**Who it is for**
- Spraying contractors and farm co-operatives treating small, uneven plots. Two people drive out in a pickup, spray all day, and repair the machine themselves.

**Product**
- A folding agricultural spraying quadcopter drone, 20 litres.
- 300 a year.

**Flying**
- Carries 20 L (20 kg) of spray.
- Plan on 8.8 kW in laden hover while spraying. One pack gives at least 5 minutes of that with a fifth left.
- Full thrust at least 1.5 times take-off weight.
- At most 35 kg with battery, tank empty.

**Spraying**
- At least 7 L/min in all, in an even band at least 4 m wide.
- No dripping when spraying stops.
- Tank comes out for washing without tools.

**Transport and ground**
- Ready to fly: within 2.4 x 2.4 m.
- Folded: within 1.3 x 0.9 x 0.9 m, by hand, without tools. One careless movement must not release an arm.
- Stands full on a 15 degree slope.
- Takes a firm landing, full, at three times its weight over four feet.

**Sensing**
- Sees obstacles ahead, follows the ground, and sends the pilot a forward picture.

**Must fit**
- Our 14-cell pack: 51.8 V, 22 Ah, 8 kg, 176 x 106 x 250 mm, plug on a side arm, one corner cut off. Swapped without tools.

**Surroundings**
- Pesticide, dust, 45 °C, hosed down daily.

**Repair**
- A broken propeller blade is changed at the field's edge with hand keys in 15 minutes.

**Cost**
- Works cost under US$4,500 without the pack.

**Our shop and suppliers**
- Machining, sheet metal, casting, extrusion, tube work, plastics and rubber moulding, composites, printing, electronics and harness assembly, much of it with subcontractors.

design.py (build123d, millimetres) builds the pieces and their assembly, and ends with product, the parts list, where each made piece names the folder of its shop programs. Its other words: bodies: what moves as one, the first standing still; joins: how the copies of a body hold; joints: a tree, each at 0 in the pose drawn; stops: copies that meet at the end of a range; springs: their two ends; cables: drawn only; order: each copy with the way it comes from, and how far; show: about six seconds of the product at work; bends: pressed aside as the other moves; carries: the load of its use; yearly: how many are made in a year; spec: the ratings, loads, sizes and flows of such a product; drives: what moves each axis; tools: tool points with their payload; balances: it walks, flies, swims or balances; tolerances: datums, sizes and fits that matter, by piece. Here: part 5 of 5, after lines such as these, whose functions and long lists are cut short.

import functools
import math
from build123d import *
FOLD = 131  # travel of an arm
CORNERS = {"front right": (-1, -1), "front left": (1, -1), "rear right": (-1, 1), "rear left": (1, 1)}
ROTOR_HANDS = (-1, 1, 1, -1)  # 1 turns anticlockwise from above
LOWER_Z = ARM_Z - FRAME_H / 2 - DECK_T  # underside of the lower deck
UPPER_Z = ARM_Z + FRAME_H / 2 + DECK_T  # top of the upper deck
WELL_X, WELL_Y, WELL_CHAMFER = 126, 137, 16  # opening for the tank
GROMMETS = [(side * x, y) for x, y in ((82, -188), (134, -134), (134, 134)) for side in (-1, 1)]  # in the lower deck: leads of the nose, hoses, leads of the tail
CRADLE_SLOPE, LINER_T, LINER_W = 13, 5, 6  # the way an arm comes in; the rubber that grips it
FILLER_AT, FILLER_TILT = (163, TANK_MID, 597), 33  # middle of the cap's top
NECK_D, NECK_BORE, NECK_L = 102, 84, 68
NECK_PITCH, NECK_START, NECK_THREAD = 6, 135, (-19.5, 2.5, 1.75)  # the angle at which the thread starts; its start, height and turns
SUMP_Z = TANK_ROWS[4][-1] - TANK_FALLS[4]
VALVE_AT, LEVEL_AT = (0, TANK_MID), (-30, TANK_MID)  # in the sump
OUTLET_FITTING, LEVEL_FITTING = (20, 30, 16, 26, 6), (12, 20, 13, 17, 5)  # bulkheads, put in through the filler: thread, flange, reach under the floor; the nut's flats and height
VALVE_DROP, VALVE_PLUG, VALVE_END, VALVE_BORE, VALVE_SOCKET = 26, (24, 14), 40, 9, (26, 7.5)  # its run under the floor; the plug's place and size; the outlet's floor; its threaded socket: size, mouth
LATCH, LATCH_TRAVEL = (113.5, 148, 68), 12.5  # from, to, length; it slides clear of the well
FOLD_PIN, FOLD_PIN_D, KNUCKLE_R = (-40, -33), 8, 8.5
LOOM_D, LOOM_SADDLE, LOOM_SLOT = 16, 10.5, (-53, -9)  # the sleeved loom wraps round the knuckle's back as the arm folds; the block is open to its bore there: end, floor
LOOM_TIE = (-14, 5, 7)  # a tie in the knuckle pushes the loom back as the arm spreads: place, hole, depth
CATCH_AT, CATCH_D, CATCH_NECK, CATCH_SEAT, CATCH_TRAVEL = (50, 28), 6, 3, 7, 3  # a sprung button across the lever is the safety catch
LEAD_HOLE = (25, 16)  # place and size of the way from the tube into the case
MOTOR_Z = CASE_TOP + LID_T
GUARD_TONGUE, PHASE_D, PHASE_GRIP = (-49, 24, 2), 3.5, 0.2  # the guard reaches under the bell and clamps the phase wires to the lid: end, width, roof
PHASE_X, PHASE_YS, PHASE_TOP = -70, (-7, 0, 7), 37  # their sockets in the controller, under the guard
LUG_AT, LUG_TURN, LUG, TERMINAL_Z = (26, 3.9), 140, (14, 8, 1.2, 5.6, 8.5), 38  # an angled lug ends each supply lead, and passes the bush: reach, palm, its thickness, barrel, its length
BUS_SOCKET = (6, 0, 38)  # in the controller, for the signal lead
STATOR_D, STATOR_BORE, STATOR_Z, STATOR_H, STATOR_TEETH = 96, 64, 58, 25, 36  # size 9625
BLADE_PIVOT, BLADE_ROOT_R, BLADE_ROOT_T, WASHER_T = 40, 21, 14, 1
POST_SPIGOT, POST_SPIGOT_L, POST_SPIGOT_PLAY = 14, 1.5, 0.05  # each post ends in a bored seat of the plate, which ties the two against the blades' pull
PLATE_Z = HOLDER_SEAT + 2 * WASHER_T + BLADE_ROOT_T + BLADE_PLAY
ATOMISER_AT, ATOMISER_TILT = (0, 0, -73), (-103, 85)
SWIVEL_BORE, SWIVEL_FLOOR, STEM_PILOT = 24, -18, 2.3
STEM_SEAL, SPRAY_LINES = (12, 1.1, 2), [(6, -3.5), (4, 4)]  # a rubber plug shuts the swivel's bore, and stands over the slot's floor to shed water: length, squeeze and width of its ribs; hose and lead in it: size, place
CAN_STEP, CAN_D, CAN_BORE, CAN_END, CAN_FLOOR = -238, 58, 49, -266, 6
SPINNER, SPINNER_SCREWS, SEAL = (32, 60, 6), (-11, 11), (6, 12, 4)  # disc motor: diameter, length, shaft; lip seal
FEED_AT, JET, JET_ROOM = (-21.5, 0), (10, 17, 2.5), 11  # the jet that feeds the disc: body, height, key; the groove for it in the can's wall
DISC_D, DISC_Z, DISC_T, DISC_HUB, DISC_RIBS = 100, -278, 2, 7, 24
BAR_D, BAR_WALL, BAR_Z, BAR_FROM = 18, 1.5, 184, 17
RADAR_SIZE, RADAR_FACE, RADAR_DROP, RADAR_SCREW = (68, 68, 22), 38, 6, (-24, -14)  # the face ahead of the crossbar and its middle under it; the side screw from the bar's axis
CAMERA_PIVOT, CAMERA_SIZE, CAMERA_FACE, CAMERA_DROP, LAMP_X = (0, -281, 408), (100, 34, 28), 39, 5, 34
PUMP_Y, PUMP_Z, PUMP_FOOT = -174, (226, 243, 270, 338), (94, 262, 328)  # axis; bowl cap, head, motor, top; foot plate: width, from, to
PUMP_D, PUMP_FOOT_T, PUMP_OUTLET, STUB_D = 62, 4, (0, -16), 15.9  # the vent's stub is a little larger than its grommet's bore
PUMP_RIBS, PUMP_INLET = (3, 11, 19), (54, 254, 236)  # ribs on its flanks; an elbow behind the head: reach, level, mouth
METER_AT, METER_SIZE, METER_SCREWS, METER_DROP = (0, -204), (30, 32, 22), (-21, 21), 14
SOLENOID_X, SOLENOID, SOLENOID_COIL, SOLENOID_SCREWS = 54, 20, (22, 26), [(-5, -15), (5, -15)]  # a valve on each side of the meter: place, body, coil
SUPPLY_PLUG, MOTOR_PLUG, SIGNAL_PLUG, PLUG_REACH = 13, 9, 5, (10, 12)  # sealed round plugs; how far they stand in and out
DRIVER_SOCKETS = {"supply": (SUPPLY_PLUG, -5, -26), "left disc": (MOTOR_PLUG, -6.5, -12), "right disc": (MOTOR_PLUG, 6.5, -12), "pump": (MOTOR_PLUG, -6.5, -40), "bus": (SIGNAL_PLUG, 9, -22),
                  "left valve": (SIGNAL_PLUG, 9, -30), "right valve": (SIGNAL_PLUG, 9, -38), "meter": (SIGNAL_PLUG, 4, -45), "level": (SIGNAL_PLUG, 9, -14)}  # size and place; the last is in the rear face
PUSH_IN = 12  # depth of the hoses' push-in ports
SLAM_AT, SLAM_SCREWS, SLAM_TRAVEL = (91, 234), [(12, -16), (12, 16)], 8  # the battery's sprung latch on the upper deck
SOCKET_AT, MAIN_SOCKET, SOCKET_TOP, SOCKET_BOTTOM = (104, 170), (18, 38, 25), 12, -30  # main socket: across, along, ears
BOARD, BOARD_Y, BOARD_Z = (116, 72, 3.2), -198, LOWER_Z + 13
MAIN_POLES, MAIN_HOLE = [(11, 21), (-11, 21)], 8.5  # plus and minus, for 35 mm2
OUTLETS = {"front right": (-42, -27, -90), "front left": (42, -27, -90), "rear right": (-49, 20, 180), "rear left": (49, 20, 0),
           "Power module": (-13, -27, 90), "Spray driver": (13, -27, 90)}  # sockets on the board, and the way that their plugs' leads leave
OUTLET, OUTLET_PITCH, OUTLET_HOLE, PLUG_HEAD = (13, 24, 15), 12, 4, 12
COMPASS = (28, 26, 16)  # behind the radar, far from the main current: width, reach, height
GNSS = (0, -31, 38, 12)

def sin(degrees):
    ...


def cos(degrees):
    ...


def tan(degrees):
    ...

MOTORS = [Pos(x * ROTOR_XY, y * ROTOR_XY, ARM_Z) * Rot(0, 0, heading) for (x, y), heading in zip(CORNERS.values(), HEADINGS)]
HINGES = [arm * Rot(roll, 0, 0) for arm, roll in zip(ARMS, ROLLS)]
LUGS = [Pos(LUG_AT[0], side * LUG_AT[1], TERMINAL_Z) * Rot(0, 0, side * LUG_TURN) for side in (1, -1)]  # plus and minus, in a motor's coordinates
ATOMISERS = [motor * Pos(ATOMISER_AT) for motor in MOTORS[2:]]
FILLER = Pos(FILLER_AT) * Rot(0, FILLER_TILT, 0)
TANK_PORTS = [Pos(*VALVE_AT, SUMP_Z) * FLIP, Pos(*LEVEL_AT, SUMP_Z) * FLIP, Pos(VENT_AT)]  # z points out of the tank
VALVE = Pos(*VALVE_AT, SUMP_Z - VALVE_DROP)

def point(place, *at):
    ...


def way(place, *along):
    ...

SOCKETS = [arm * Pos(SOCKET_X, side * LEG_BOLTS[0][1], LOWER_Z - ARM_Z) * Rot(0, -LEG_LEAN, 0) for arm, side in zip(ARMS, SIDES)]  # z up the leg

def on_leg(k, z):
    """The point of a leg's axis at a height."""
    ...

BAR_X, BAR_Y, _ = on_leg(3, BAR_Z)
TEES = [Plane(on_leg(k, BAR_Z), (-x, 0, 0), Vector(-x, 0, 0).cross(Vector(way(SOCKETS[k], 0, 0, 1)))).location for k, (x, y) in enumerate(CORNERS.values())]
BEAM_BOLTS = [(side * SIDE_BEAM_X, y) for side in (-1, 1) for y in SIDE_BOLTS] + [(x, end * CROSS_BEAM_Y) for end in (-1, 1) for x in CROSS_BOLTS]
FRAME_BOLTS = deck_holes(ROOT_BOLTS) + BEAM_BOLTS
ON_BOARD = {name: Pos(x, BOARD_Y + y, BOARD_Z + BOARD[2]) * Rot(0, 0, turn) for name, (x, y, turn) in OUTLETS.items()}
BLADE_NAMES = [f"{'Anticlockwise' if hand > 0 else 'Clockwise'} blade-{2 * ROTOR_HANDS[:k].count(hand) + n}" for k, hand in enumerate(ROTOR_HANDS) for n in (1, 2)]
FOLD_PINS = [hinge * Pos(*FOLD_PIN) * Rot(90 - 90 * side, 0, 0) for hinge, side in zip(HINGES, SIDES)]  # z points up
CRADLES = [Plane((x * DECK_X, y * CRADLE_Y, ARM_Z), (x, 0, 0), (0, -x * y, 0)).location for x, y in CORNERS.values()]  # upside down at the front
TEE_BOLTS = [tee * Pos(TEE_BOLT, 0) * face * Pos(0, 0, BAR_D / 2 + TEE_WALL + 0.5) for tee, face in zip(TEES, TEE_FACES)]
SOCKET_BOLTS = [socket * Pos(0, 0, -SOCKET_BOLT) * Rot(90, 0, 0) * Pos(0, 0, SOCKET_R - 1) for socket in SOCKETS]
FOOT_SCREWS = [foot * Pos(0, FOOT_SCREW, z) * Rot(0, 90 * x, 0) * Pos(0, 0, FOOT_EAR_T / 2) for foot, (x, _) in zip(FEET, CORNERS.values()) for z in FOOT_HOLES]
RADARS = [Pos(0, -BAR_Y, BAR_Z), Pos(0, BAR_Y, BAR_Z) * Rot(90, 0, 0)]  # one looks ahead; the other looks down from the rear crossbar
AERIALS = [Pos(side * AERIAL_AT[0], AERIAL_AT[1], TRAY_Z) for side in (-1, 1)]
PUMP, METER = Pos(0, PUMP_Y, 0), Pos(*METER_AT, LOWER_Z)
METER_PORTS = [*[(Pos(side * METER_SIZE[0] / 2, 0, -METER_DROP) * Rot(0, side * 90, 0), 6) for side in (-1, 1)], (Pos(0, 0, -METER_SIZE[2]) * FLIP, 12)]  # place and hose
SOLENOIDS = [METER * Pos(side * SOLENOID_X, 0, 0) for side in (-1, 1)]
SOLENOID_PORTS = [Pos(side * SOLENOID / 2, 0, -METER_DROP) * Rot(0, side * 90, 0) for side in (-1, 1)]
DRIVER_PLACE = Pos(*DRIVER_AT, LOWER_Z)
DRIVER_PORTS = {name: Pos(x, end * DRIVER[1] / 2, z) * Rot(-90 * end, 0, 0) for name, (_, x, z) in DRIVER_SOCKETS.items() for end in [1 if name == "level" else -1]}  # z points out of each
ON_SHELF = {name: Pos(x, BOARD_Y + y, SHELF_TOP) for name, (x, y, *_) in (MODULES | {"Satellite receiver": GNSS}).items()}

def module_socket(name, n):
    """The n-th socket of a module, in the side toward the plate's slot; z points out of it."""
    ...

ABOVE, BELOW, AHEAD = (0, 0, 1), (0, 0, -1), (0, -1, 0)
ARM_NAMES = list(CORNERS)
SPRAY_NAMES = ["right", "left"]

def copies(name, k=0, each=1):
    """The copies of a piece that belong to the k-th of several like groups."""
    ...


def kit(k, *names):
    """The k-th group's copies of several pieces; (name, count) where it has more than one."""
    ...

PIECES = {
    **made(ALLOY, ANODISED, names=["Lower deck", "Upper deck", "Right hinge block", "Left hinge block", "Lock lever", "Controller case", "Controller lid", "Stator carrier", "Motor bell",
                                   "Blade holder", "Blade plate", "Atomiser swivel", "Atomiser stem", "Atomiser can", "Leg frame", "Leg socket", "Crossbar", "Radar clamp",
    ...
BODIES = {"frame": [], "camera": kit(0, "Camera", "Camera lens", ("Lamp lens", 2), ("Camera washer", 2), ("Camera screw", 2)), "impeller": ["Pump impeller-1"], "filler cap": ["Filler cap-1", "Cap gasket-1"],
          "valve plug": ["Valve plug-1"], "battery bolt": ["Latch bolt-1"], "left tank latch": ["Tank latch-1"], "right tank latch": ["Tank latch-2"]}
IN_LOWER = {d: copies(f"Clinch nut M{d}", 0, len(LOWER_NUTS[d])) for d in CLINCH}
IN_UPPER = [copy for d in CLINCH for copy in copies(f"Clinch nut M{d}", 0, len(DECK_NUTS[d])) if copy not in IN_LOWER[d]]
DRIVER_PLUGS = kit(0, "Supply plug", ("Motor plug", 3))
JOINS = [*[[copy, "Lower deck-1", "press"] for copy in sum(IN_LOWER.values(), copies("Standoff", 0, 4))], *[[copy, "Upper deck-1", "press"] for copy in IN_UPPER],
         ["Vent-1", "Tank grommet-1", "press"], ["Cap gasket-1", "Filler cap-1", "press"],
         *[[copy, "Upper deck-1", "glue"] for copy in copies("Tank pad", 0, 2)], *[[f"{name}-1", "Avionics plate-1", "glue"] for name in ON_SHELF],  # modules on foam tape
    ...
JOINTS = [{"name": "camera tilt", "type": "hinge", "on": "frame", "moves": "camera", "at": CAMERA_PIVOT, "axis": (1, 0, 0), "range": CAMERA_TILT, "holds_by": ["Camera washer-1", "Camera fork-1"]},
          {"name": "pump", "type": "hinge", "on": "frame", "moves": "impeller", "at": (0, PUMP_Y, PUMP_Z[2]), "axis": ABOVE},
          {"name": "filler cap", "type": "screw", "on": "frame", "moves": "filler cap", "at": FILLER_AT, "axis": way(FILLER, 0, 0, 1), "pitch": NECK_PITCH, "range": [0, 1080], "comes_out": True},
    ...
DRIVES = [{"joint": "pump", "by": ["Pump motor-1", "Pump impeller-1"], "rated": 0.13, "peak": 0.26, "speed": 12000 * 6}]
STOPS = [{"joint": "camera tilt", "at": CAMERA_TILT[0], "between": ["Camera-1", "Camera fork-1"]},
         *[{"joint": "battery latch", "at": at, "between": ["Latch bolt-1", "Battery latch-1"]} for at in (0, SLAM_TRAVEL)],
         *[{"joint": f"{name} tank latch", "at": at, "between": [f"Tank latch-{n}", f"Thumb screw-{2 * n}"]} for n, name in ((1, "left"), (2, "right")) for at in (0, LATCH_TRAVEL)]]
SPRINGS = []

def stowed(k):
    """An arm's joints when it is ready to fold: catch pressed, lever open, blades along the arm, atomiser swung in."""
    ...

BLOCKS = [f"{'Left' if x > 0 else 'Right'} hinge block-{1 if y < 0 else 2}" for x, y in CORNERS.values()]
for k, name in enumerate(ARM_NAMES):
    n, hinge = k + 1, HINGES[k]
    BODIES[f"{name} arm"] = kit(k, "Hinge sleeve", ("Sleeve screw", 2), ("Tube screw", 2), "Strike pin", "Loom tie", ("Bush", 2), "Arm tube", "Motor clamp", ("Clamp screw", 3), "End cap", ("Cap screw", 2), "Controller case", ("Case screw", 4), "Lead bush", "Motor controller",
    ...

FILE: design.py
for k, name in enumerate(SPRAY_NAMES):
    n, place = k + 1, ATOMISERS[k]
    BODIES[f"rear {name} arm"] += kit(k, ("Atomiser cheek", 2), ("Fork screw", 4), "Hose bush")
    BODIES[f"{name} atomiser"] = kit(k, "Atomiser swivel", "Stem seal", ("Pivot washer", 2), ("Pivot spring washer", 2), "Pivot bolt", "Wing screw", "Atomiser stem", ("Swivel screw", 2), ("Stem screw", 2),
                                     "Atomiser hood", ("Hood screw", 4), "Atomiser can", "Jet", "Lip seal", "Disc motor", ("Disc motor screw", 2))
    BODIES[f"{name} disc"] = kit(k, "Disc motor rotor", "Atomiser disc", "Disc hub", "Disc nut")
    JOINS += [[f"Lip seal-{n}", f"Atomiser can-{n}", "press"], [f"Hose bush-{n}", f"Motor clamp-{n + 2}", "press"], *[[f"Atomiser {piece}-{n}", f"Atomiser stem-{n}", "glue"] for piece in ("swivel", "hood")],
              [f"Stem seal-{n}", f"Atomiser swivel-{n}", "press"], [f"Atomiser disc-{n}", f"Disc hub-{n}", "overmould"]]
    JOINTS += [{"name": f"{name} atomiser tilt", "type": "hinge", "on": f"rear {name} arm", "moves": f"{name} atomiser", "at": point(place, 0, 0, 0), "axis": way(place, 0, 1, 0), "range": ATOMISER_TILT,
                "holds_by": [f"Atomiser cheek-{2 * n}", f"Atomiser swivel-{n}"]},
               {"name": f"{name} disc", "type": "hinge", "on": f"{name} atomiser", "moves": f"{name} disc", "at": point(place, 0, 0, DISC_Z), "axis": ABOVE}]
    DRIVES += [{"joint": f"{name} disc", "by": [f"Disc motor-{n}", f"Disc motor rotor-{n}"], "rated": 0.23, "peak": 0.45, "speed": 12000 * 6}]


# ---------------------------------------------------------------- order of assembly
def put(names, start=None, travel=0, **more):
    return {"put": [names] if isinstance(names, str) else names, **({"from": start, "travel": travel} if start else {}), **more}


def group(name, *steps):
    return {"group": name, "steps": list(steps)}


def moulded_over(name, insert, moulding):
    return group(name, put(insert), put(moulding, ABOVE, 16))


def bolted(screws, nuts, place, travel):
    """Screws along a place's z, and their nuts from the other side."""
    return [put(screws, way(place, 0, 0, 1), travel), put(nuts, way(place, 0, 0, -1), 10)]


def beam_steps(side):
    steps = [put(f"Side beam-{side + 1}")]
    for k in (side, side + 2):
        outward = way(CRADLES[k], 1, 0, 0)
        steps += [put(copies("Rivet nut", k, 2), outward, 14), put(f"Arm cradle-{k + 1}", outward, 10), put(f"Cradle liner-{k + 1}", way(CRADLES[k], cos(CRADLE_SLOPE), sin(CRADLE_SLOPE), 0), 45),
                  put(f"Cradle strap-{k + 1}", outward, 10), put(copies("Cradle screw", k, 2), outward, 20)]
    return [group(f"side beam {side + 1}", *steps), put(f"@side beam {side + 1}", ABOVE, 60)]


def leg_steps(side):
    leg, steps = f"Leg frame-{side + 1}", []
    for k in (side, side + 2):
        steps += [put(f"Foot-{k + 1}", along=leg), *bolted(copies("Foot screw", k, 2), copies("Foot nut", k, 2), FOOT_SCREWS[2 * k], 25),
                  put(f"Leg socket-{k + 1}", way(SOCKETS[k], 0, 0, 1), 35), *bolted(f"Leg screw-{k + 1}", f"Leg nut-{k + 1}", SOCKET_BOLTS[k], 40)]
    return group(f"leg {side + 1}", put(leg), *steps)


def gear_steps():
    steps = [leg_steps(0), leg_steps(1), put(["@leg 1", "@leg 2"], BELOW, 40), put(copies("Leg bolt", 0, 8), ABOVE, 70),
             *[group(f"crossbar {k + 1}", put(f"Crossbar-{k + 1}"), put(copies("Radar clamp", k, 2) + extra, (1, 0, 0), 240), put(copies("Radar pinch screw", k, 2), way(RADARS[k], 0, 0, 1), 20))
               for k, extra in enumerate((["Compass-1"], []))], put(["@crossbar 1", "@crossbar 2"], BELOW, 30)]
    for k, tee in enumerate(TEES):
        steps += [put(f"Right tee half-{k + 1}", way(tee, 0, 0, 1), 20), put(f"Left tee half-{k + 1}", way(tee, 0, 0, -1), 20),
                  *bolted(kit(k, ("Tee screw", 2), "Crossbar screw"), kit(k, ("Tee nut", 2), "Crossbar nut"), TEE_BOLTS[k], 35)]
    return steps


def motor_steps(k):
    n, rings = k + 1, list(zip(copies("Bearing outer ring", k, 2), copies("Bearing inner ring", k, 2)))
    return [group(f"bell {n}", put(f"Motor bell-{n}"), put(f"Motor shaft-{n}", ABOVE, 50), put(f"Magnet ring-{n}", BELOW, 10), put(f"Preload washer-{n}", BELOW, 40)),
            group(f"motor {n}", put(f"Stator carrier-{n}"), put(list(rings[0]), BELOW, 16), put(list(rings[1]), ABOVE, 10), put(kit(k, "Stator", "Winding"), ABOVE, 30), put(f"@bell {n}", ABOVE, 40),
                  put(f"Circlip-{n}", BELOW, 8))]


def atomiser_steps(k):
    n, sides = k + 1, [way(ATOMISERS[k], side, 0, 0) for side in (1, -1)]
    swivel = group(f"swivel {n}", put(f"Atomiser swivel-{n}"), put(f"Stem seal-{n}", BELOW, 55))
    return swivel, moulded_over(f"disc {n}", f"Disc hub-{n}", f"Atomiser disc-{n}"), group(f"atomiser {n}", put(f"Atomiser can-{n}"), put(f"Jet-{n}", ABOVE, 55), put(f"Lip seal-{n}", BELOW, 8), put(kit(k, "Disc motor", "Disc motor rotor"), ABOVE, 75),
                 put(copies("Disc motor screw", k, 2), BELOW, 14), put(f"@disc {n}", BELOW, 18), put(f"Disc nut-{n}", BELOW, 10), put(f"Atomiser hood-{n}", ABOVE, 20), put(copies("Hood screw", k, 4), ABOVE, 45),
                 put(f"Atomiser stem-{n}", ABOVE, 28), put(f"@swivel {n}", ABOVE, 28), *[put(kit(2 * k + s, "Swivel screw", "Stem screw"), side, 12) for s, side in enumerate(sides)])


def arm_steps(k):
    n, motor, hinge, pin = k + 1, MOTORS[k], HINGES[k], way(FOLD_PINS[k], 0, 0, 1)
    outward, across, back = way(motor, 1, 0, 0), way(motor, 0, 1, 0), way(motor, 0, -1, 0)
    steps = [put(f"Hinge sleeve-{n}"), put(f"Bush-{2 * n - 1}", pin, 10), put(f"Bush-{2 * n}", way(FOLD_PINS[k], 0, 0, -1), 10), put(f"Strike pin-{n}", pin, 35), put(f"Arm tube-{n}", outward, 70),
             put(f"Tube screw-{2 * n - 1}", way(hinge, 0, 0, 1), 8), put(f"Tube screw-{2 * n}", way(hinge, 0, 0, -1), 8), put(copies("Sleeve screw", k, 2), way(hinge, 0, 0, 1), 25), put(f"Loom tie-{n}", way(hinge, 0, 1, 0), 12),
             put(f"Motor clamp-{n}", outward, 100), put(copies("Clamp screw", k, 3), back, 25), put(f"End cap-{n}", outward, 20), put(f"Cap screw-{2 * n - 1}", back, 10), put(f"Cap screw-{2 * n}", across, 10),
             put(f"Controller case-{n}", ABOVE, 10), put(copies("Case screw", k, 4), ABOVE, 30), put(f"Lead bush-{n}", ABOVE, 26), put(f"Motor controller-{n}", ABOVE, 20),
             put(copies("Controller screw", k, 4), ABOVE, 22), put(copies("Cable lug", k, 2), ABOVE, 16), put(copies("Terminal screw", k, 2), ABOVE, 15), put(f"Controller lid-{n}", ABOVE, 10), put(f"@motor {n}", ABOVE, 10),
             put(copies("Motor screw", k, 4), BELOW, 35), put(f"Wire guard-{n}", path=[way(motor, -6, 0, 0), (0, 0, 15)]), put(copies("Guard screw", k, 2), ABOVE, 15)]
    if k > 1:
        a = k - 1
        steps += [put(f"Hose bush-{a}", BELOW, 24), put(copies("Atomiser cheek", a - 1, 2), BELOW, 10), put(copies("Fork screw", a - 1, 4), BELOW, 65), put(f"@atomiser {a}", BELOW, 55)]
        for washer, screw, side in ((2 * a - 1, "Pivot bolt", across), (2 * a, "Wing screw", back)):
            steps += [put(f"Pivot washer-{washer}", side, 5), put(f"Pivot spring washer-{washer}", side, 5), put(f"{screw}-{a}", side, 24)]
    return [*motor_steps(k), *(atomiser_steps(k - 2) if k > 1 else []), group(f"arm {n}", *steps), put(f"@arm {n}", outward, 60), put(f"Fold pin-{n}", pin, 55), put(f"Pin clip-{n}", way(hinge, 0, -1, 0), 12),
            group(f"lever {n}", put(f"Lock lever-{n}"), put(f"Lock roller-{n}", way(hinge, 0, -1, 0), 14), put(f"Roller pin-{n}", way(hinge, 0, 0, 1), 36), put(copies("Roller screw", k, 2), way(hinge, 0, 1, 0), 8),
                  put(f"Catch spring-{n}", way(hinge, 0, 0, 1), 30)),
            put(f"@lever {n}", way(hinge, 0, 1, 0), 20), put(f"Lever pin-{n}", pin, 50), put(f"Catch button-{n}", way(hinge, 0, 0, 1), 35), put(f"Catch clip-{n}", way(hinge, 1, 0, 0), 12)]


def out_of_tank(at):
    """From the sump up into the tank's head, across to the filler's axis, and out along it."""
    x, _, z = point(FILLER, 0, 0, -NECK_L - 20)
    return [(0, 0, round(z - SUMP_Z)), (round(x - at[0]), 0, 0), way(FILLER, 0, 0, 2 * NECK_L)]


def propeller_steps(k):
    n, washers = k + 1, copies("Blade washer", k, 4)
    blades = [moulded_over(f"blade {b + 1}", f"Blade bush-{b + 1}", BLADE_NAMES[b]) for b in (2 * k, 2 * k + 1)]
    return [*blades, put(f"Blade holder-{n}", ABOVE, 10), put(copies("Holder screw", k, 4), ABOVE, 30), put(copies("Blade ring", k, 2), ABOVE, 18), put(washers[::2], ABOVE, 18),
            *[put(f"@{each['group']}", ABOVE, 18) for each in blades],
            put(washers[1::2], ABOVE, 5), put(f"Blade plate-{n}", ABOVE, 5), put(copies("Plate screw", k, 2), ABOVE, 15), put(copies("Blade bolt", k, 2), ABOVE, 30)]


ORDER = [
    put("Lower deck-1"), put(IN_LOWER[5], BELOW, 5), put(IN_LOWER[4] + IN_LOWER[3], ABOVE, 5), put(copies("Standoff", 0, 4), BELOW, 12), put(copies("Deck grommet", 0, len(GROMMETS)), ABOVE, 8),
    group("board", put("Distribution board-1"), put(copies("Power socket", 0, len(OUTLETS)), ABOVE, 10)),  # sockets and battery leads are soldered on the bench
    group("power unit", put("Potting box-1"), put("@board", ABOVE, 15), put("Potting-1", in_place="poured")), put("@power unit", ABOVE, 10), put(copies("Board screw", 0, 4), ABOVE, 20),
    *beam_steps(0), *beam_steps(1), put(copies("Cross beam", 0, 2) + BLOCKS + copies("Screw guide", 0, 4), ABOVE, 60),
    put(copies("Beam spacer", 0, len(BEAM_BOLTS)), ABOVE, 52), group("upper deck", put("Upper deck-1"), put(IN_UPPER, BELOW, 5)), put("@upper deck", ABOVE, 10), put(copies("Frame bolt", 0, len(FRAME_BOLTS)), ABOVE, 65),
    group("nose tray", put("Tray-1"), put(copies("Aerial", 0, 2), BELOW, 10), put(copies("Aerial nut", 0, 2), ABOVE, 50)), put(["@nose tray", "Tray-2"], BELOW, 50), put(copies("Tray screw", 0, 8), BELOW, 14),
    put(copies("Battery guide", 0, 2), BELOW, 15), put(copies("Guide screw", 0, 4), BELOW, 10), put(["Pump hanger-1", "Camera fork-1", "Flow meter-1", "Spray driver-1", *kit(0, ("Spray valve", 2), ("Tank latch", 2))], BELOW, 15),
    put(kit(0, ("Hanger screw", 2), ("Camera fork screw", 2), ("Meter screw", 2), ("Valve screw", 4), ("Driver screw", 2), ("Thumb screw washer", 4)), BELOW, 12), put(copies("Thumb screw", 0, 4), BELOW, 12),
    *gear_steps(), *[step for k in range(4) for step in arm_steps(k)], put(copies("Power plug", 0, len(OUTLETS)), ABOVE, 35),
    *[group(f"duct wall {k + 1}", put(f"Duct wall-{k + 1}"), put(copies("Duct nut", k, 2), ABOVE, 5)) for k in (0, 1)],  # they shut the ducts once the looms are laid
    put("@duct wall 1", (-1, 0, 0), 20), put("@duct wall 2", (1, 0, 0), 20), put(copies("Duct screw", 0, 4), BELOW, 10), put(DRIVER_PLUGS, AHEAD, 12),
    put(["Main socket-1", "Avionics plate-1", *copies("Tank pad", 0, 2)], ABOVE, 35), put(["Battery latch-1", "Latch bolt-1"], ABOVE, 10), put(kit(0, ("Socket screw", 2), ("Latch screw", 2), ("Avionics screw", 4)), ABOVE, 15),
    put([f"{name}-1" for name in ON_SHELF], ABOVE, 10), group("canopy", put("Canopy-1"), put(copies("Canopy insert", 0, 4), BELOW, 10)), put("@canopy", ABOVE, 50), put(copies("Canopy screw", 0, 4), BELOW, 70),
    put("Tail cover-1", ABOVE, 30), put(copies("Tail screw", 0, 4), ABOVE, 15), put(kit(0, "Pump motor", "Pump head", "Pump bowl", "Pump impeller"), (1, 0, 0), 100), put(copies("Pump screw", 0, 8), AHEAD, 12),
    put(kit(0, "Camera", "Camera lens", ("Lamp lens", 2)), AHEAD, 20), *[put(f"Camera {piece}-{n}", (2 * n - 3, 0, 0), 12) for n in (1, 2) for piece in ("washer", "screw")],
    put("Radar-1", AHEAD, 25), put("Terrain radar-1", BELOW, 25), put(copies("Radar screw", 0, 4)[::2], (-1, 0, 0), 20), put(copies("Radar screw", 0, 4)[1::2], (1, 0, 0), 20),
    group("outlet", put("Tank outlet-1"), put("Outlet seal-1", BELOW, 22)), group("level switch", put("Level switch-1"), put("Level seal-1", BELOW, 20)),
    group("valve", put(["Tank valve-1", "Valve plug-1"]), put("Valve seal-1", ABOVE, 14)),
    group("tank", put("Tank-1"), put("@outlet", path=out_of_tank(VALVE_AT)), put("Outlet nut-1", BELOW, 18), put("@level switch", path=out_of_tank(LEVEL_AT)), put("Level nut-1", BELOW, 15), put("@valve", BELOW, 12),
          put("Tank grommet-1", ABOVE, 8), put("Vent-1", ABOVE, 12)),
    put("@tank", ABOVE, 330, aside={"Tank latch-1": (LATCH_TRAVEL, 0, 0), "Tank latch-2": (-LATCH_TRAVEL, 0, 0)}),
    group("filler cap", put("Filler cap-1"), put("Cap gasket-1", way(FILLER, 0, 0, -1), 25)), put("@filler cap", way(FILLER, 0, 0, 1), 24, lead=NECK_PITCH, at=FILLER_AT),
    *[step for k in range(4) for step in propeller_steps(k)], put("Battery-1", ABOVE, 275, aside={"Latch bolt-1": (SLAM_TRAVEL, 0, 0)}),
]


# ---------------------------------------------------------------- cables and hoses
LOOM_BEND, LOOM_WAVE = 18, (-95, 466.5, 23, 35, 55, 5)  # a rear loom's wave in its duct: radius; start, crest, depth, run and angle of each slope, slopes
LANES, MAIN_Z = {"plus": 131, "minus": 137.2, "bus": 134.1, "hose": 143.4, "disc": 149, "main plus": 134.5, "main minus": 146}, 477  # side by side in a duct, with the battery's leads above them


def cable(d, finish, *runs):
    """A cable along runs of (body, corners); it rounds each corner to a radius of three diameters."""
    corners = [(body, Vector(at)) for body, points in runs for at in points]
    legs = [(b - a).normalized() for (_, a), (_, b) in zip(corners, corners[1:])]
    stations = [(*corners[0], legs[0])]
    for (body, at), before, after in zip(corners[1:], legs, legs[1:]):
        reach = max(3 * d * tan(before.get_angle(after) / 2), 1)
        stations += [(body, at - before * reach, before), (body, at + after * reach, after)]
    return {"d": d, "finish": finish, "through": [[body, [round(v, 1) for v in at], [round(v, 3) for v in leg]] for body, at, leg in [*stations, (*corners[-1], legs[-1])]]}


def within(place, *points):
    return [point(place, *at) for at in points]


def plug(module, n, out=10):
    """From a module's n-th socket out over the slot in the avionics plate."""
    return within(ON_SHELF[module] * module_socket(module, n), (0, 0, -3), (0, 0, out))


def drop(module, n, d=3):
    """From a module's n-th socket down through the slot, to under the upper deck."""
    start, (x, y, z) = plug(module, n, 3 * d)
    return [start, (x, y, z), (x, y, UPPER_Z + 4 - 5.5 * d)]


def outlet(name, y, out):
    """From a power plug's head, straight out."""
    return within(ON_BOARD[name], (OUTLET[0] / 2, y, OUTLET[2] + PLUG_HEAD / 2), (OUTLET[0] / 2 + out, y, OUTLET[2] + PLUG_HEAD / 2))


def at_driver(name, out):
    """From a socket of the spray driver, or from the plug in it, straight out."""
    start = PLUG_REACH[1] if DRIVER_SOCKETS[name][0] > SIGNAL_PLUG else -3
    return within(DRIVER_PLACE * DRIVER_PORTS[name], (0, 0, start), (0, 0, max(start, 0) + out))


def wave(x, rise=0):
    """A strand's corners along a duct, from a crest to a trough. Its five slopes hold 46 mm of slack."""
    start, crest, depth, run, angle, slopes = LOOM_WAVE
    short = LOOM_BEND * tan(angle / 2)
    return [(x, start + n * (run + 2) + y, crest + rise - depth * ((n + end) % 2)) for n in range(slopes) for end, y in enumerate((short, run - short))]


def loom(k, y, z, lane="bus"):
    """One strand of an arm's loom, in the frame and in the arm. A fold draws 42 mm round the knuckle; in the frame a loop in the nose, or a wave in the duct beside the tank, gives and takes it."""
    side, shift, low = 1 if k % 2 else -1, Vector(way(HINGES[k], 0, y, z)), FOLD_PIN[1] - KNUCKLE_R + 2 * LOOM_SADDLE + LOOM_D / 2 + 3
    if k < 2:
        slack = [tuple(Vector(side * u, v, w) + shift) for u, v, w in ((82, -251, 462), (76, -176, 452), (97, -161, 456))]
    else:
        x, (_, _, crest), *_, (_, _, trough) = LANES[lane], *wave(0, 3.4 if lane == "bus" else 0)
        corner = WELL_Y - WELL_CHAMFER + (x - WELL_X) * tan(22.5)
        slack = [(side * u, v, w) for u, v, w in ((x, -corner, crest), *wave(x, crest - LOOM_WAVE[1]), (x, corner, trough))] + [tuple(Vector(side * 112, 168, 448) + shift)]
    return (slack + within(HINGES[k], (-105, y, z), (-78, y, z), (-50, y + low + 2, z)),
            within(HINGES[k], (LOOM_TIE[0] + 3, y + low, z), (40, y, z)))


def motor_cables(k):
    """A loom is made on the bench, with its plug at one end and its lugs at the other, and is fed through the arm lugs first."""
    name, motor, side, cables = ARM_NAMES[k], MOTORS[k], 1 if k % 2 else -1, []
    for colour, lane, pole, lug in zip(("red rubber", "black rubber"), ("plus", "minus"), (3.1, -3.1), LUGS):
        (frame, arm), (x, y, z) = loom(k, -1.8, pole, lane), point(lug, 0, 0, -LUG[4])
        start = outlet(name, pole, 19.5) + ([] if k < 2 else [(side * (LANES[lane] - 31), -159 - pole * side, LOOM_WAVE[1])])
        cables.append(cable(6, colour, ("frame", start + frame), (f"{name} arm", arm + within(motor, (-60, 2 * pole, -5), (x, y, -6), (x, y, z)))))
    (frame, arm), x = loom(k, 3, 5.2), LEAD_HOLE[0] - 5
    start = drop("Bus hub", k) + ([(side * 30, -214, 482), (side * 50, -246, 480)] if k < 2 else [(side * 72, -178, 480), (side * 102, -160, 471)])
    end = within(motor, (-60, 0, 11), (x, 0, 5), (x, 0, BUS_SOCKET[2]), (BUS_SOCKET[0] - 3, *BUS_SOCKET[1:]))
    cables.append(cable(3, "black rubber", ("frame", start + frame), (f"{name} arm", arm + end)))
    frame, arm = loom(k, 0, 0)
    cables.append(cable(LOOM_D, "#222222 plastic", ("frame", frame[-3:]), (f"{name} arm", arm + within(HINGES[k], (70, 0, 0)))))  # a braided sleeve over the fold
    level = MOTOR_Z + PHASE_D / 2  # the phase wires lie on the lid until they are inside the magnet ring; their bullet plugs are left off
    return cables + [cable(PHASE_D, "black rubber", (f"{name} arm", within(motor, (PHASE_X, y, PHASE_TOP - 6), (PHASE_X, y, level), (GUARD_TONGUE[0] + 6, y, level), (GUARD_TONGUE[0] + 10, y, STATOR_Z - 2.5)))) for y in PHASE_YS]


def spray_lines(k):
    """The hose from a valve to an atomiser's jet and the lead to its motor; both stay under the deck until they are past the electrics."""
    side, place, name, (gx, gy), floor = 2 * k - 1, ATOMISERS[k], SPRAY_NAMES[k], GROMMETS[2 + k], CAN_END + CAN_FLOOR
    hose_up, lead_up = [[(gx + side * x, gy + y, z) for z in (LOWER_Z - low, LOOM_WAVE[1] - 4)] for x, y, low in ((-1, -3.5, 22), (3.5, 2, 12))]
    lead = at_driver(f"{name} disc", 0)[:1] if k else [*at_driver(f"{name} disc", 18), (118, -152, 412), (-118, -152, 412)]
    starts = ([*within(SOLENOIDS[k] * SOLENOID_PORTS[k], (0, 0, 0), (0, 0, PUSH_IN + 10)), *hose_up], [*lead, *lead_up])
    ends = ([(0, -10, -90), (0, -2, -145), (*FEED_AT, -190), (*FEED_AT, floor + 4)], [(0, 11, -90), (0, 3, -145), (0, 0, floor + SPINNER[1])])
    lines = [cable(6, "clear", ("frame", [point(METER * METER_PORTS[k][0], 0, 0, 0), point(SOLENOIDS[k] * SOLENOID_PORTS[1 - k], 0, 0, 0)]))]
    for (d, seal), finish, lane, aside, (y, z), start, end in zip(SPRAY_LINES, ("clear", "black rubber"), ("hose", "disc"), (-2.3, 3.2), ((3.5, 0), (3, -5.2)), starts, ends):
        frame, arm = loom(k + 2, y, z, lane)
        lines.append(cable(d, finish, ("frame", start + frame[1:]), (f"rear {name} arm", arm + within(place, (-60, aside, 77), (0, aside, 77), (0, aside, 30))),
                           (f"{name} atomiser", within(place, (0, seal, SWIVEL_FLOOR - 2), (0, seal, -45), *end))))
    return lines


def down_leg(k, y, end):
    """From a deck grommet down a leg, on the side toward the tank, and along its crossbar; the ties are left off"""
    side, toward = CORNERS[ARM_NAMES[k]]
    return [*[tuple(on_leg(k, z) + Vector(y, -18 * toward, 0)) for z in (370, BAR_Z + 30)], (side * (BAR_X - 40), toward * (BAR_Y - 22), BAR_Z + y), *end]


def through(n, x, y):
    """Down through the n-th deck grommet, off its middle."""
    return [(GROMMETS[n][0] + x, GROMMETS[n][1] + y, z) for z in (LOWER_Z + 36, LOWER_Z - 18)]


def duct(side, x, z):
    """From the nose round the well's corner, and rearward between a duct wall and a side beam."""
    corner = WELL_Y - WELL_CHAMFER + (x - WELL_X) * tan(22.5) + 4
    return [(side * (x - 36), -corner - 36, z), (side * x, -corner, z), (side * x, corner, z)]


def main_lead(k, colour):
    """From the main socket's side through the left duct to the board."""
    (x, y), (bend, front, rear) = MAIN_POLES[k], duct(1, LANES[("main plus", "main minus")[k]], MAIN_Z)
    side = SOCKET_AT[0] + MAIN_SOCKET[0] / 2
    return cable(11, colour, ("frame", [(side, rear[1] + rear[0] - side, MAIN_Z), rear, front, bend, (x + 24, -158 + 5 * k, MAIN_Z - 12 * (1 - k)), (x, BOARD_Y + y, BOARD_Z + BOARD[2])]))


# Supply rails:
#   51.8 V, 170 A in laden hover with spraying, 380 A peak: battery (550 A, own fuse and switch) - main socket (400 A), which isolates the aircraft - two 35 mm2 leads - potted distribution board.
#   51.8 V, 38 A each, 90 A peak: board - keyed plug - two 6 mm2 leads through each arm - lugs on the motor controller's terminals - three plugged phase wires - stator; no brakes or encoders.
#   51.8 V, 17.7 A, 25 A fuse on the board: keyed plug - two 2.5 mm2 leads - 30 A plug - spray driver - pump (4 A) and two disc motors (6.8 A each) on 12 A plugs;
#     both spray valves (0.1 A each), flow meter and level switch, each on its own lead.
#   51.8 V, 1 A, 3 A fuse on the board: keyed plug - power module, which gives 12 V 3 A (radio, and from it camera and lamps; bus hub, and from it radars and compass)
#     and 5 V 3 A (flight controller, satellite receiver).
#   CAN bus: flight controller - bus hub - four motor controllers, both radars and compass; flight controller - spray driver. Video: camera - radio. The motors stop by radio command, or after landing when the link is lost.
LINKS = [("Power module", 1, "Bus hub", 9), ("Power module", 2, "Flight controller", 0), ("Power module", 3, "Radio receiver", 0), ("Bus hub", 4, "Flight controller", 1), ("Radio receiver", 1, "Flight controller", 4)]
CABLES = [
    main_lead(0, "red rubber"), main_lead(1, "black rubber"),
    *[line for k in range(4) for line in motor_cables(k)], *spray_lines(0), *spray_lines(1),
    cable(12, "clear", ("frame", [point(VALVE, 0, -VALVE_END, 0), *within(PUMP, (0, PUMP_INLET[0], SUMP_Z - VALVE_DROP), (0, PUMP_INLET[0], PUMP_INLET[2] + PUSH_IN))])),
    cable(12, "clear", ("frame", within(PUMP * Pos(*PUMP_OUTLET, PUMP_Z[3]), (0, 0, 0), (0, 0, PUSH_IN + 7)) + within(METER * METER_PORTS[2][0], (0, 0, PUSH_IN + 7), (0, 0, 0)))),
    cable(4, "red rubber", ("frame", [*outlet("Power module", 0, 14), *plug("Power module", 0, 13)[::-1]])),
    *[cable(3.6, colour, ("frame", [*outlet("Spray driver", 2 * pole, 22 + 2 * pole), (60, -196 + 2 * pole, 469), *through(1, -3, 1 + 2 * pole), (122, -150 + 2 * pole, 404),
                                    *within(DRIVER_PLACE * DRIVER_PORTS["supply"], (-2 * pole, 0, 32), (-2 * pole, 0, PLUG_REACH[1]))])) for colour, pole in (("red rubber", 1), ("black rubber", -1))],

    cable(2, "black rubber", ("frame", [*drop("Flight controller", 5, 2), *through(1, 0, -5), (126, -158, 408), *at_driver("bus", 32)[::-1]])),
    *[cable(2, "black rubber", ("frame", plug(a, m, 9) + plug(b, n, 9)[::-1])) for a, m, b, n in LINKS],
    cable(2, "black rubber", ("frame", [*within(ON_SHELF["Satellite receiver"], (0, GNSS[2] / 2, 5), (0, GNSS[2] / 2 + 8, 5)), *plug("Flight controller", 2)[::-1]])),
    *[cable(2, "black rubber", ("frame", [*drop("Radio receiver", n, 2), (side * 76, -246, 479), (side * 128, -252, 466), *within(place, (0, 0, 26), (0, 0, 8))])) for n, side, place in zip((2, 3), (-1, 1), AERIALS)],
    cable(4, "black rubber", ("frame", [*at_driver("pump", 20), (116, -153, 392), (12, -172, 390), (12, -172, PUMP_Z[3])])),
    *[cable(2, "black rubber", ("frame", [*at_driver(f"{name} valve", 38), (130, -158, z), (side * SOLENOID_X + 14, -158, z), *within(place, *[(0, SOLENOID / 2 + SOLENOID_COIL[1] + y, -METER_DROP) for y in (8, 0)])]))
      for name, side, place, z in zip(SPRAY_NAMES, (-1, 1), SOLENOIDS, (400, 403))],
    cable(3, "black rubber", ("frame", [*at_driver("meter", 38), (124, -162, 396), (30, -164, 398), *within(METER, *[(11, METER_SIZE[1] / 2 + y, -METER_DROP) for y in (12, 0)])])),
    cable(3, "black rubber", ("frame", [*at_driver("level", 8), (165, -36, 420), (165, 60, 420), (130, 142, 390), (104, 143, 360), (98, 143, 215), (40, 90, 184),
                                        *within(TANK_PORTS[1], (0, -30, 27), (0, 0, 27), (0, 0, LEVEL_FITTING[2] - 3))])),
    cable(3, "black rubber", ("frame", [*drop("Radio receiver", 4), *through(1, 4, 0), (50, -235, 404)]), ("camera", within(Pos(CAMERA_PIVOT), (30, 10, -8), (30, CAMERA_SIZE[2] - CAMERA_FACE, -8)))),
    cable(3, "black rubber", ("frame", [*drop("Bus hub", 5), *through(0, -3, 0), *down_leg(0, 2, within(RADARS[0], (-26, 17, -14), (-26, RADAR_SIZE[2] - RADAR_FACE, -18)))])),
    cable(3, "black rubber", ("frame", [*drop("Bus hub", 6), *through(0, 3, 0), *down_leg(0, -2, within(RADARS[0], (-60, 26, -2), (-30, 26, -2), (-COMPASS[0] / 2, 17, -2)))])),
    cable(3, "black rubber", ("frame", [*drop("Bus hub", 7), *duct(-1, 138, 482)[:2], (-138, 96, 482), *through(4, 0, 0), *down_leg(2, 0, within(RADARS[1], (-26, 0, 17), (-26, RADAR_SIZE[2] - RADAR_FACE, 17)))])),
]

SPINNING = {f"{name} rotor": hand * 1080 for name, hand in zip(ARM_NAMES, ROTOR_HANDS)} | {"right disc": 2160, "left disc": 2160, "pump": 1440}
READY = {joint: value + SPINNING.get(joint, 0) for k in range(4) for joint, value in stowed(k).items()}


def spigot_fits(face, d, size, position):
    """The posts' spigots, or their seats, over the face on which the blade plate lies: both go in at once."""
    skins = [(x, d / 2, face[2] + 2 * POST_SPIGOT_L / 3) for x in (-BLADE_PIVOT, BLADE_PIVOT)]
    return {"datums": [face, *skins], "features": [{"at": at, "size": size, "position": position} for at in skins]}


product = {
    "name": "Agricultural spraying quadcopter drone",
    "yearly": 300,
    "pieces": PIECES,
    "bodies": BODIES,
    "joins": JOINS,
    "joints": JOINTS,
    "stops": STOPS,
    "springs": SPRINGS,
    "bends": [[f"Cradle liner-{n}", f"Arm tube-{n}"] for n in (1, 2, 3, 4)],
    "drives": DRIVES,
    "tools": [{"on": "Tank-1", "at": (0, 0, 400), "payload_kg": 20}],
    "balances": True,
    "cables": CABLES,
    "order": ORDER,
    "show": [{"move": SPINNING | {"camera tilt": 30}, "seconds": 3, "steady": True}, {"move": {f"{name} catch": CATCH_TRAVEL for name in ARM_NAMES}, "seconds": 0.3}, {"move": READY, "seconds": 1},
             {"move": {f"{name} fold": FOLD for name in ARM_NAMES[2:]}, "seconds": 1.2}, {"move": {f"{name} fold": FOLD for name in ARM_NAMES[:2]}, "seconds": 1.2}],
    "carries": [{"on": ["Tank-1"], "newtons": 200}],
    "tolerances": {"Blade holder": spigot_fits((0, 0, PLATE_Z), POST_SPIGOT - POST_SPIGOT_PLAY, "h7", 0.03), "Blade plate": spigot_fits((0, 0, 0), POST_SPIGOT, "H7", 0.02)},
    "spec": {"grams": 31500, "volts": 51.8, "watts": 8800,  # the mass is an estimate: 23.5 kg and an 8 kg battery
             "flows": [{"of": "water", "bar": 0.04, "in": point(FILLER, 0, 0, -15), "out": point(VALVE, 0, -VALVE_END - 6, 0), "open": {"tank valve": 0}, "shut": {"tank valve": 90}, "bore": 8},
                       {"of": "water", "bar": 3.5, "in": point(PUMP, 0, PUMP_INLET[0], PUMP_INLET[2] + 6), "out": point(PUMP, *PUMP_OUTLET, PUMP_Z[3] + 8), "bore": 6},
                       *[{"of": "water", "bar": 3.5, "in": point(METER * METER_PORTS[2][0], 0, 0, 6), "out": point(METER * place, 0, 0, 6), "bore": 3.5} for place, _ in METER_PORTS[:2]],
                       *[{"of": "water", "bar": 3.5, "in": point(place * SOLENOID_PORTS[1 - k], 0, 0, 6), "out": point(place * SOLENOID_PORTS[k], 0, 0, 6), "bore": 3.5}
                         for k, place in enumerate(SOLENOIDS)]]},  # hoses join these, and lead on to both jets
}
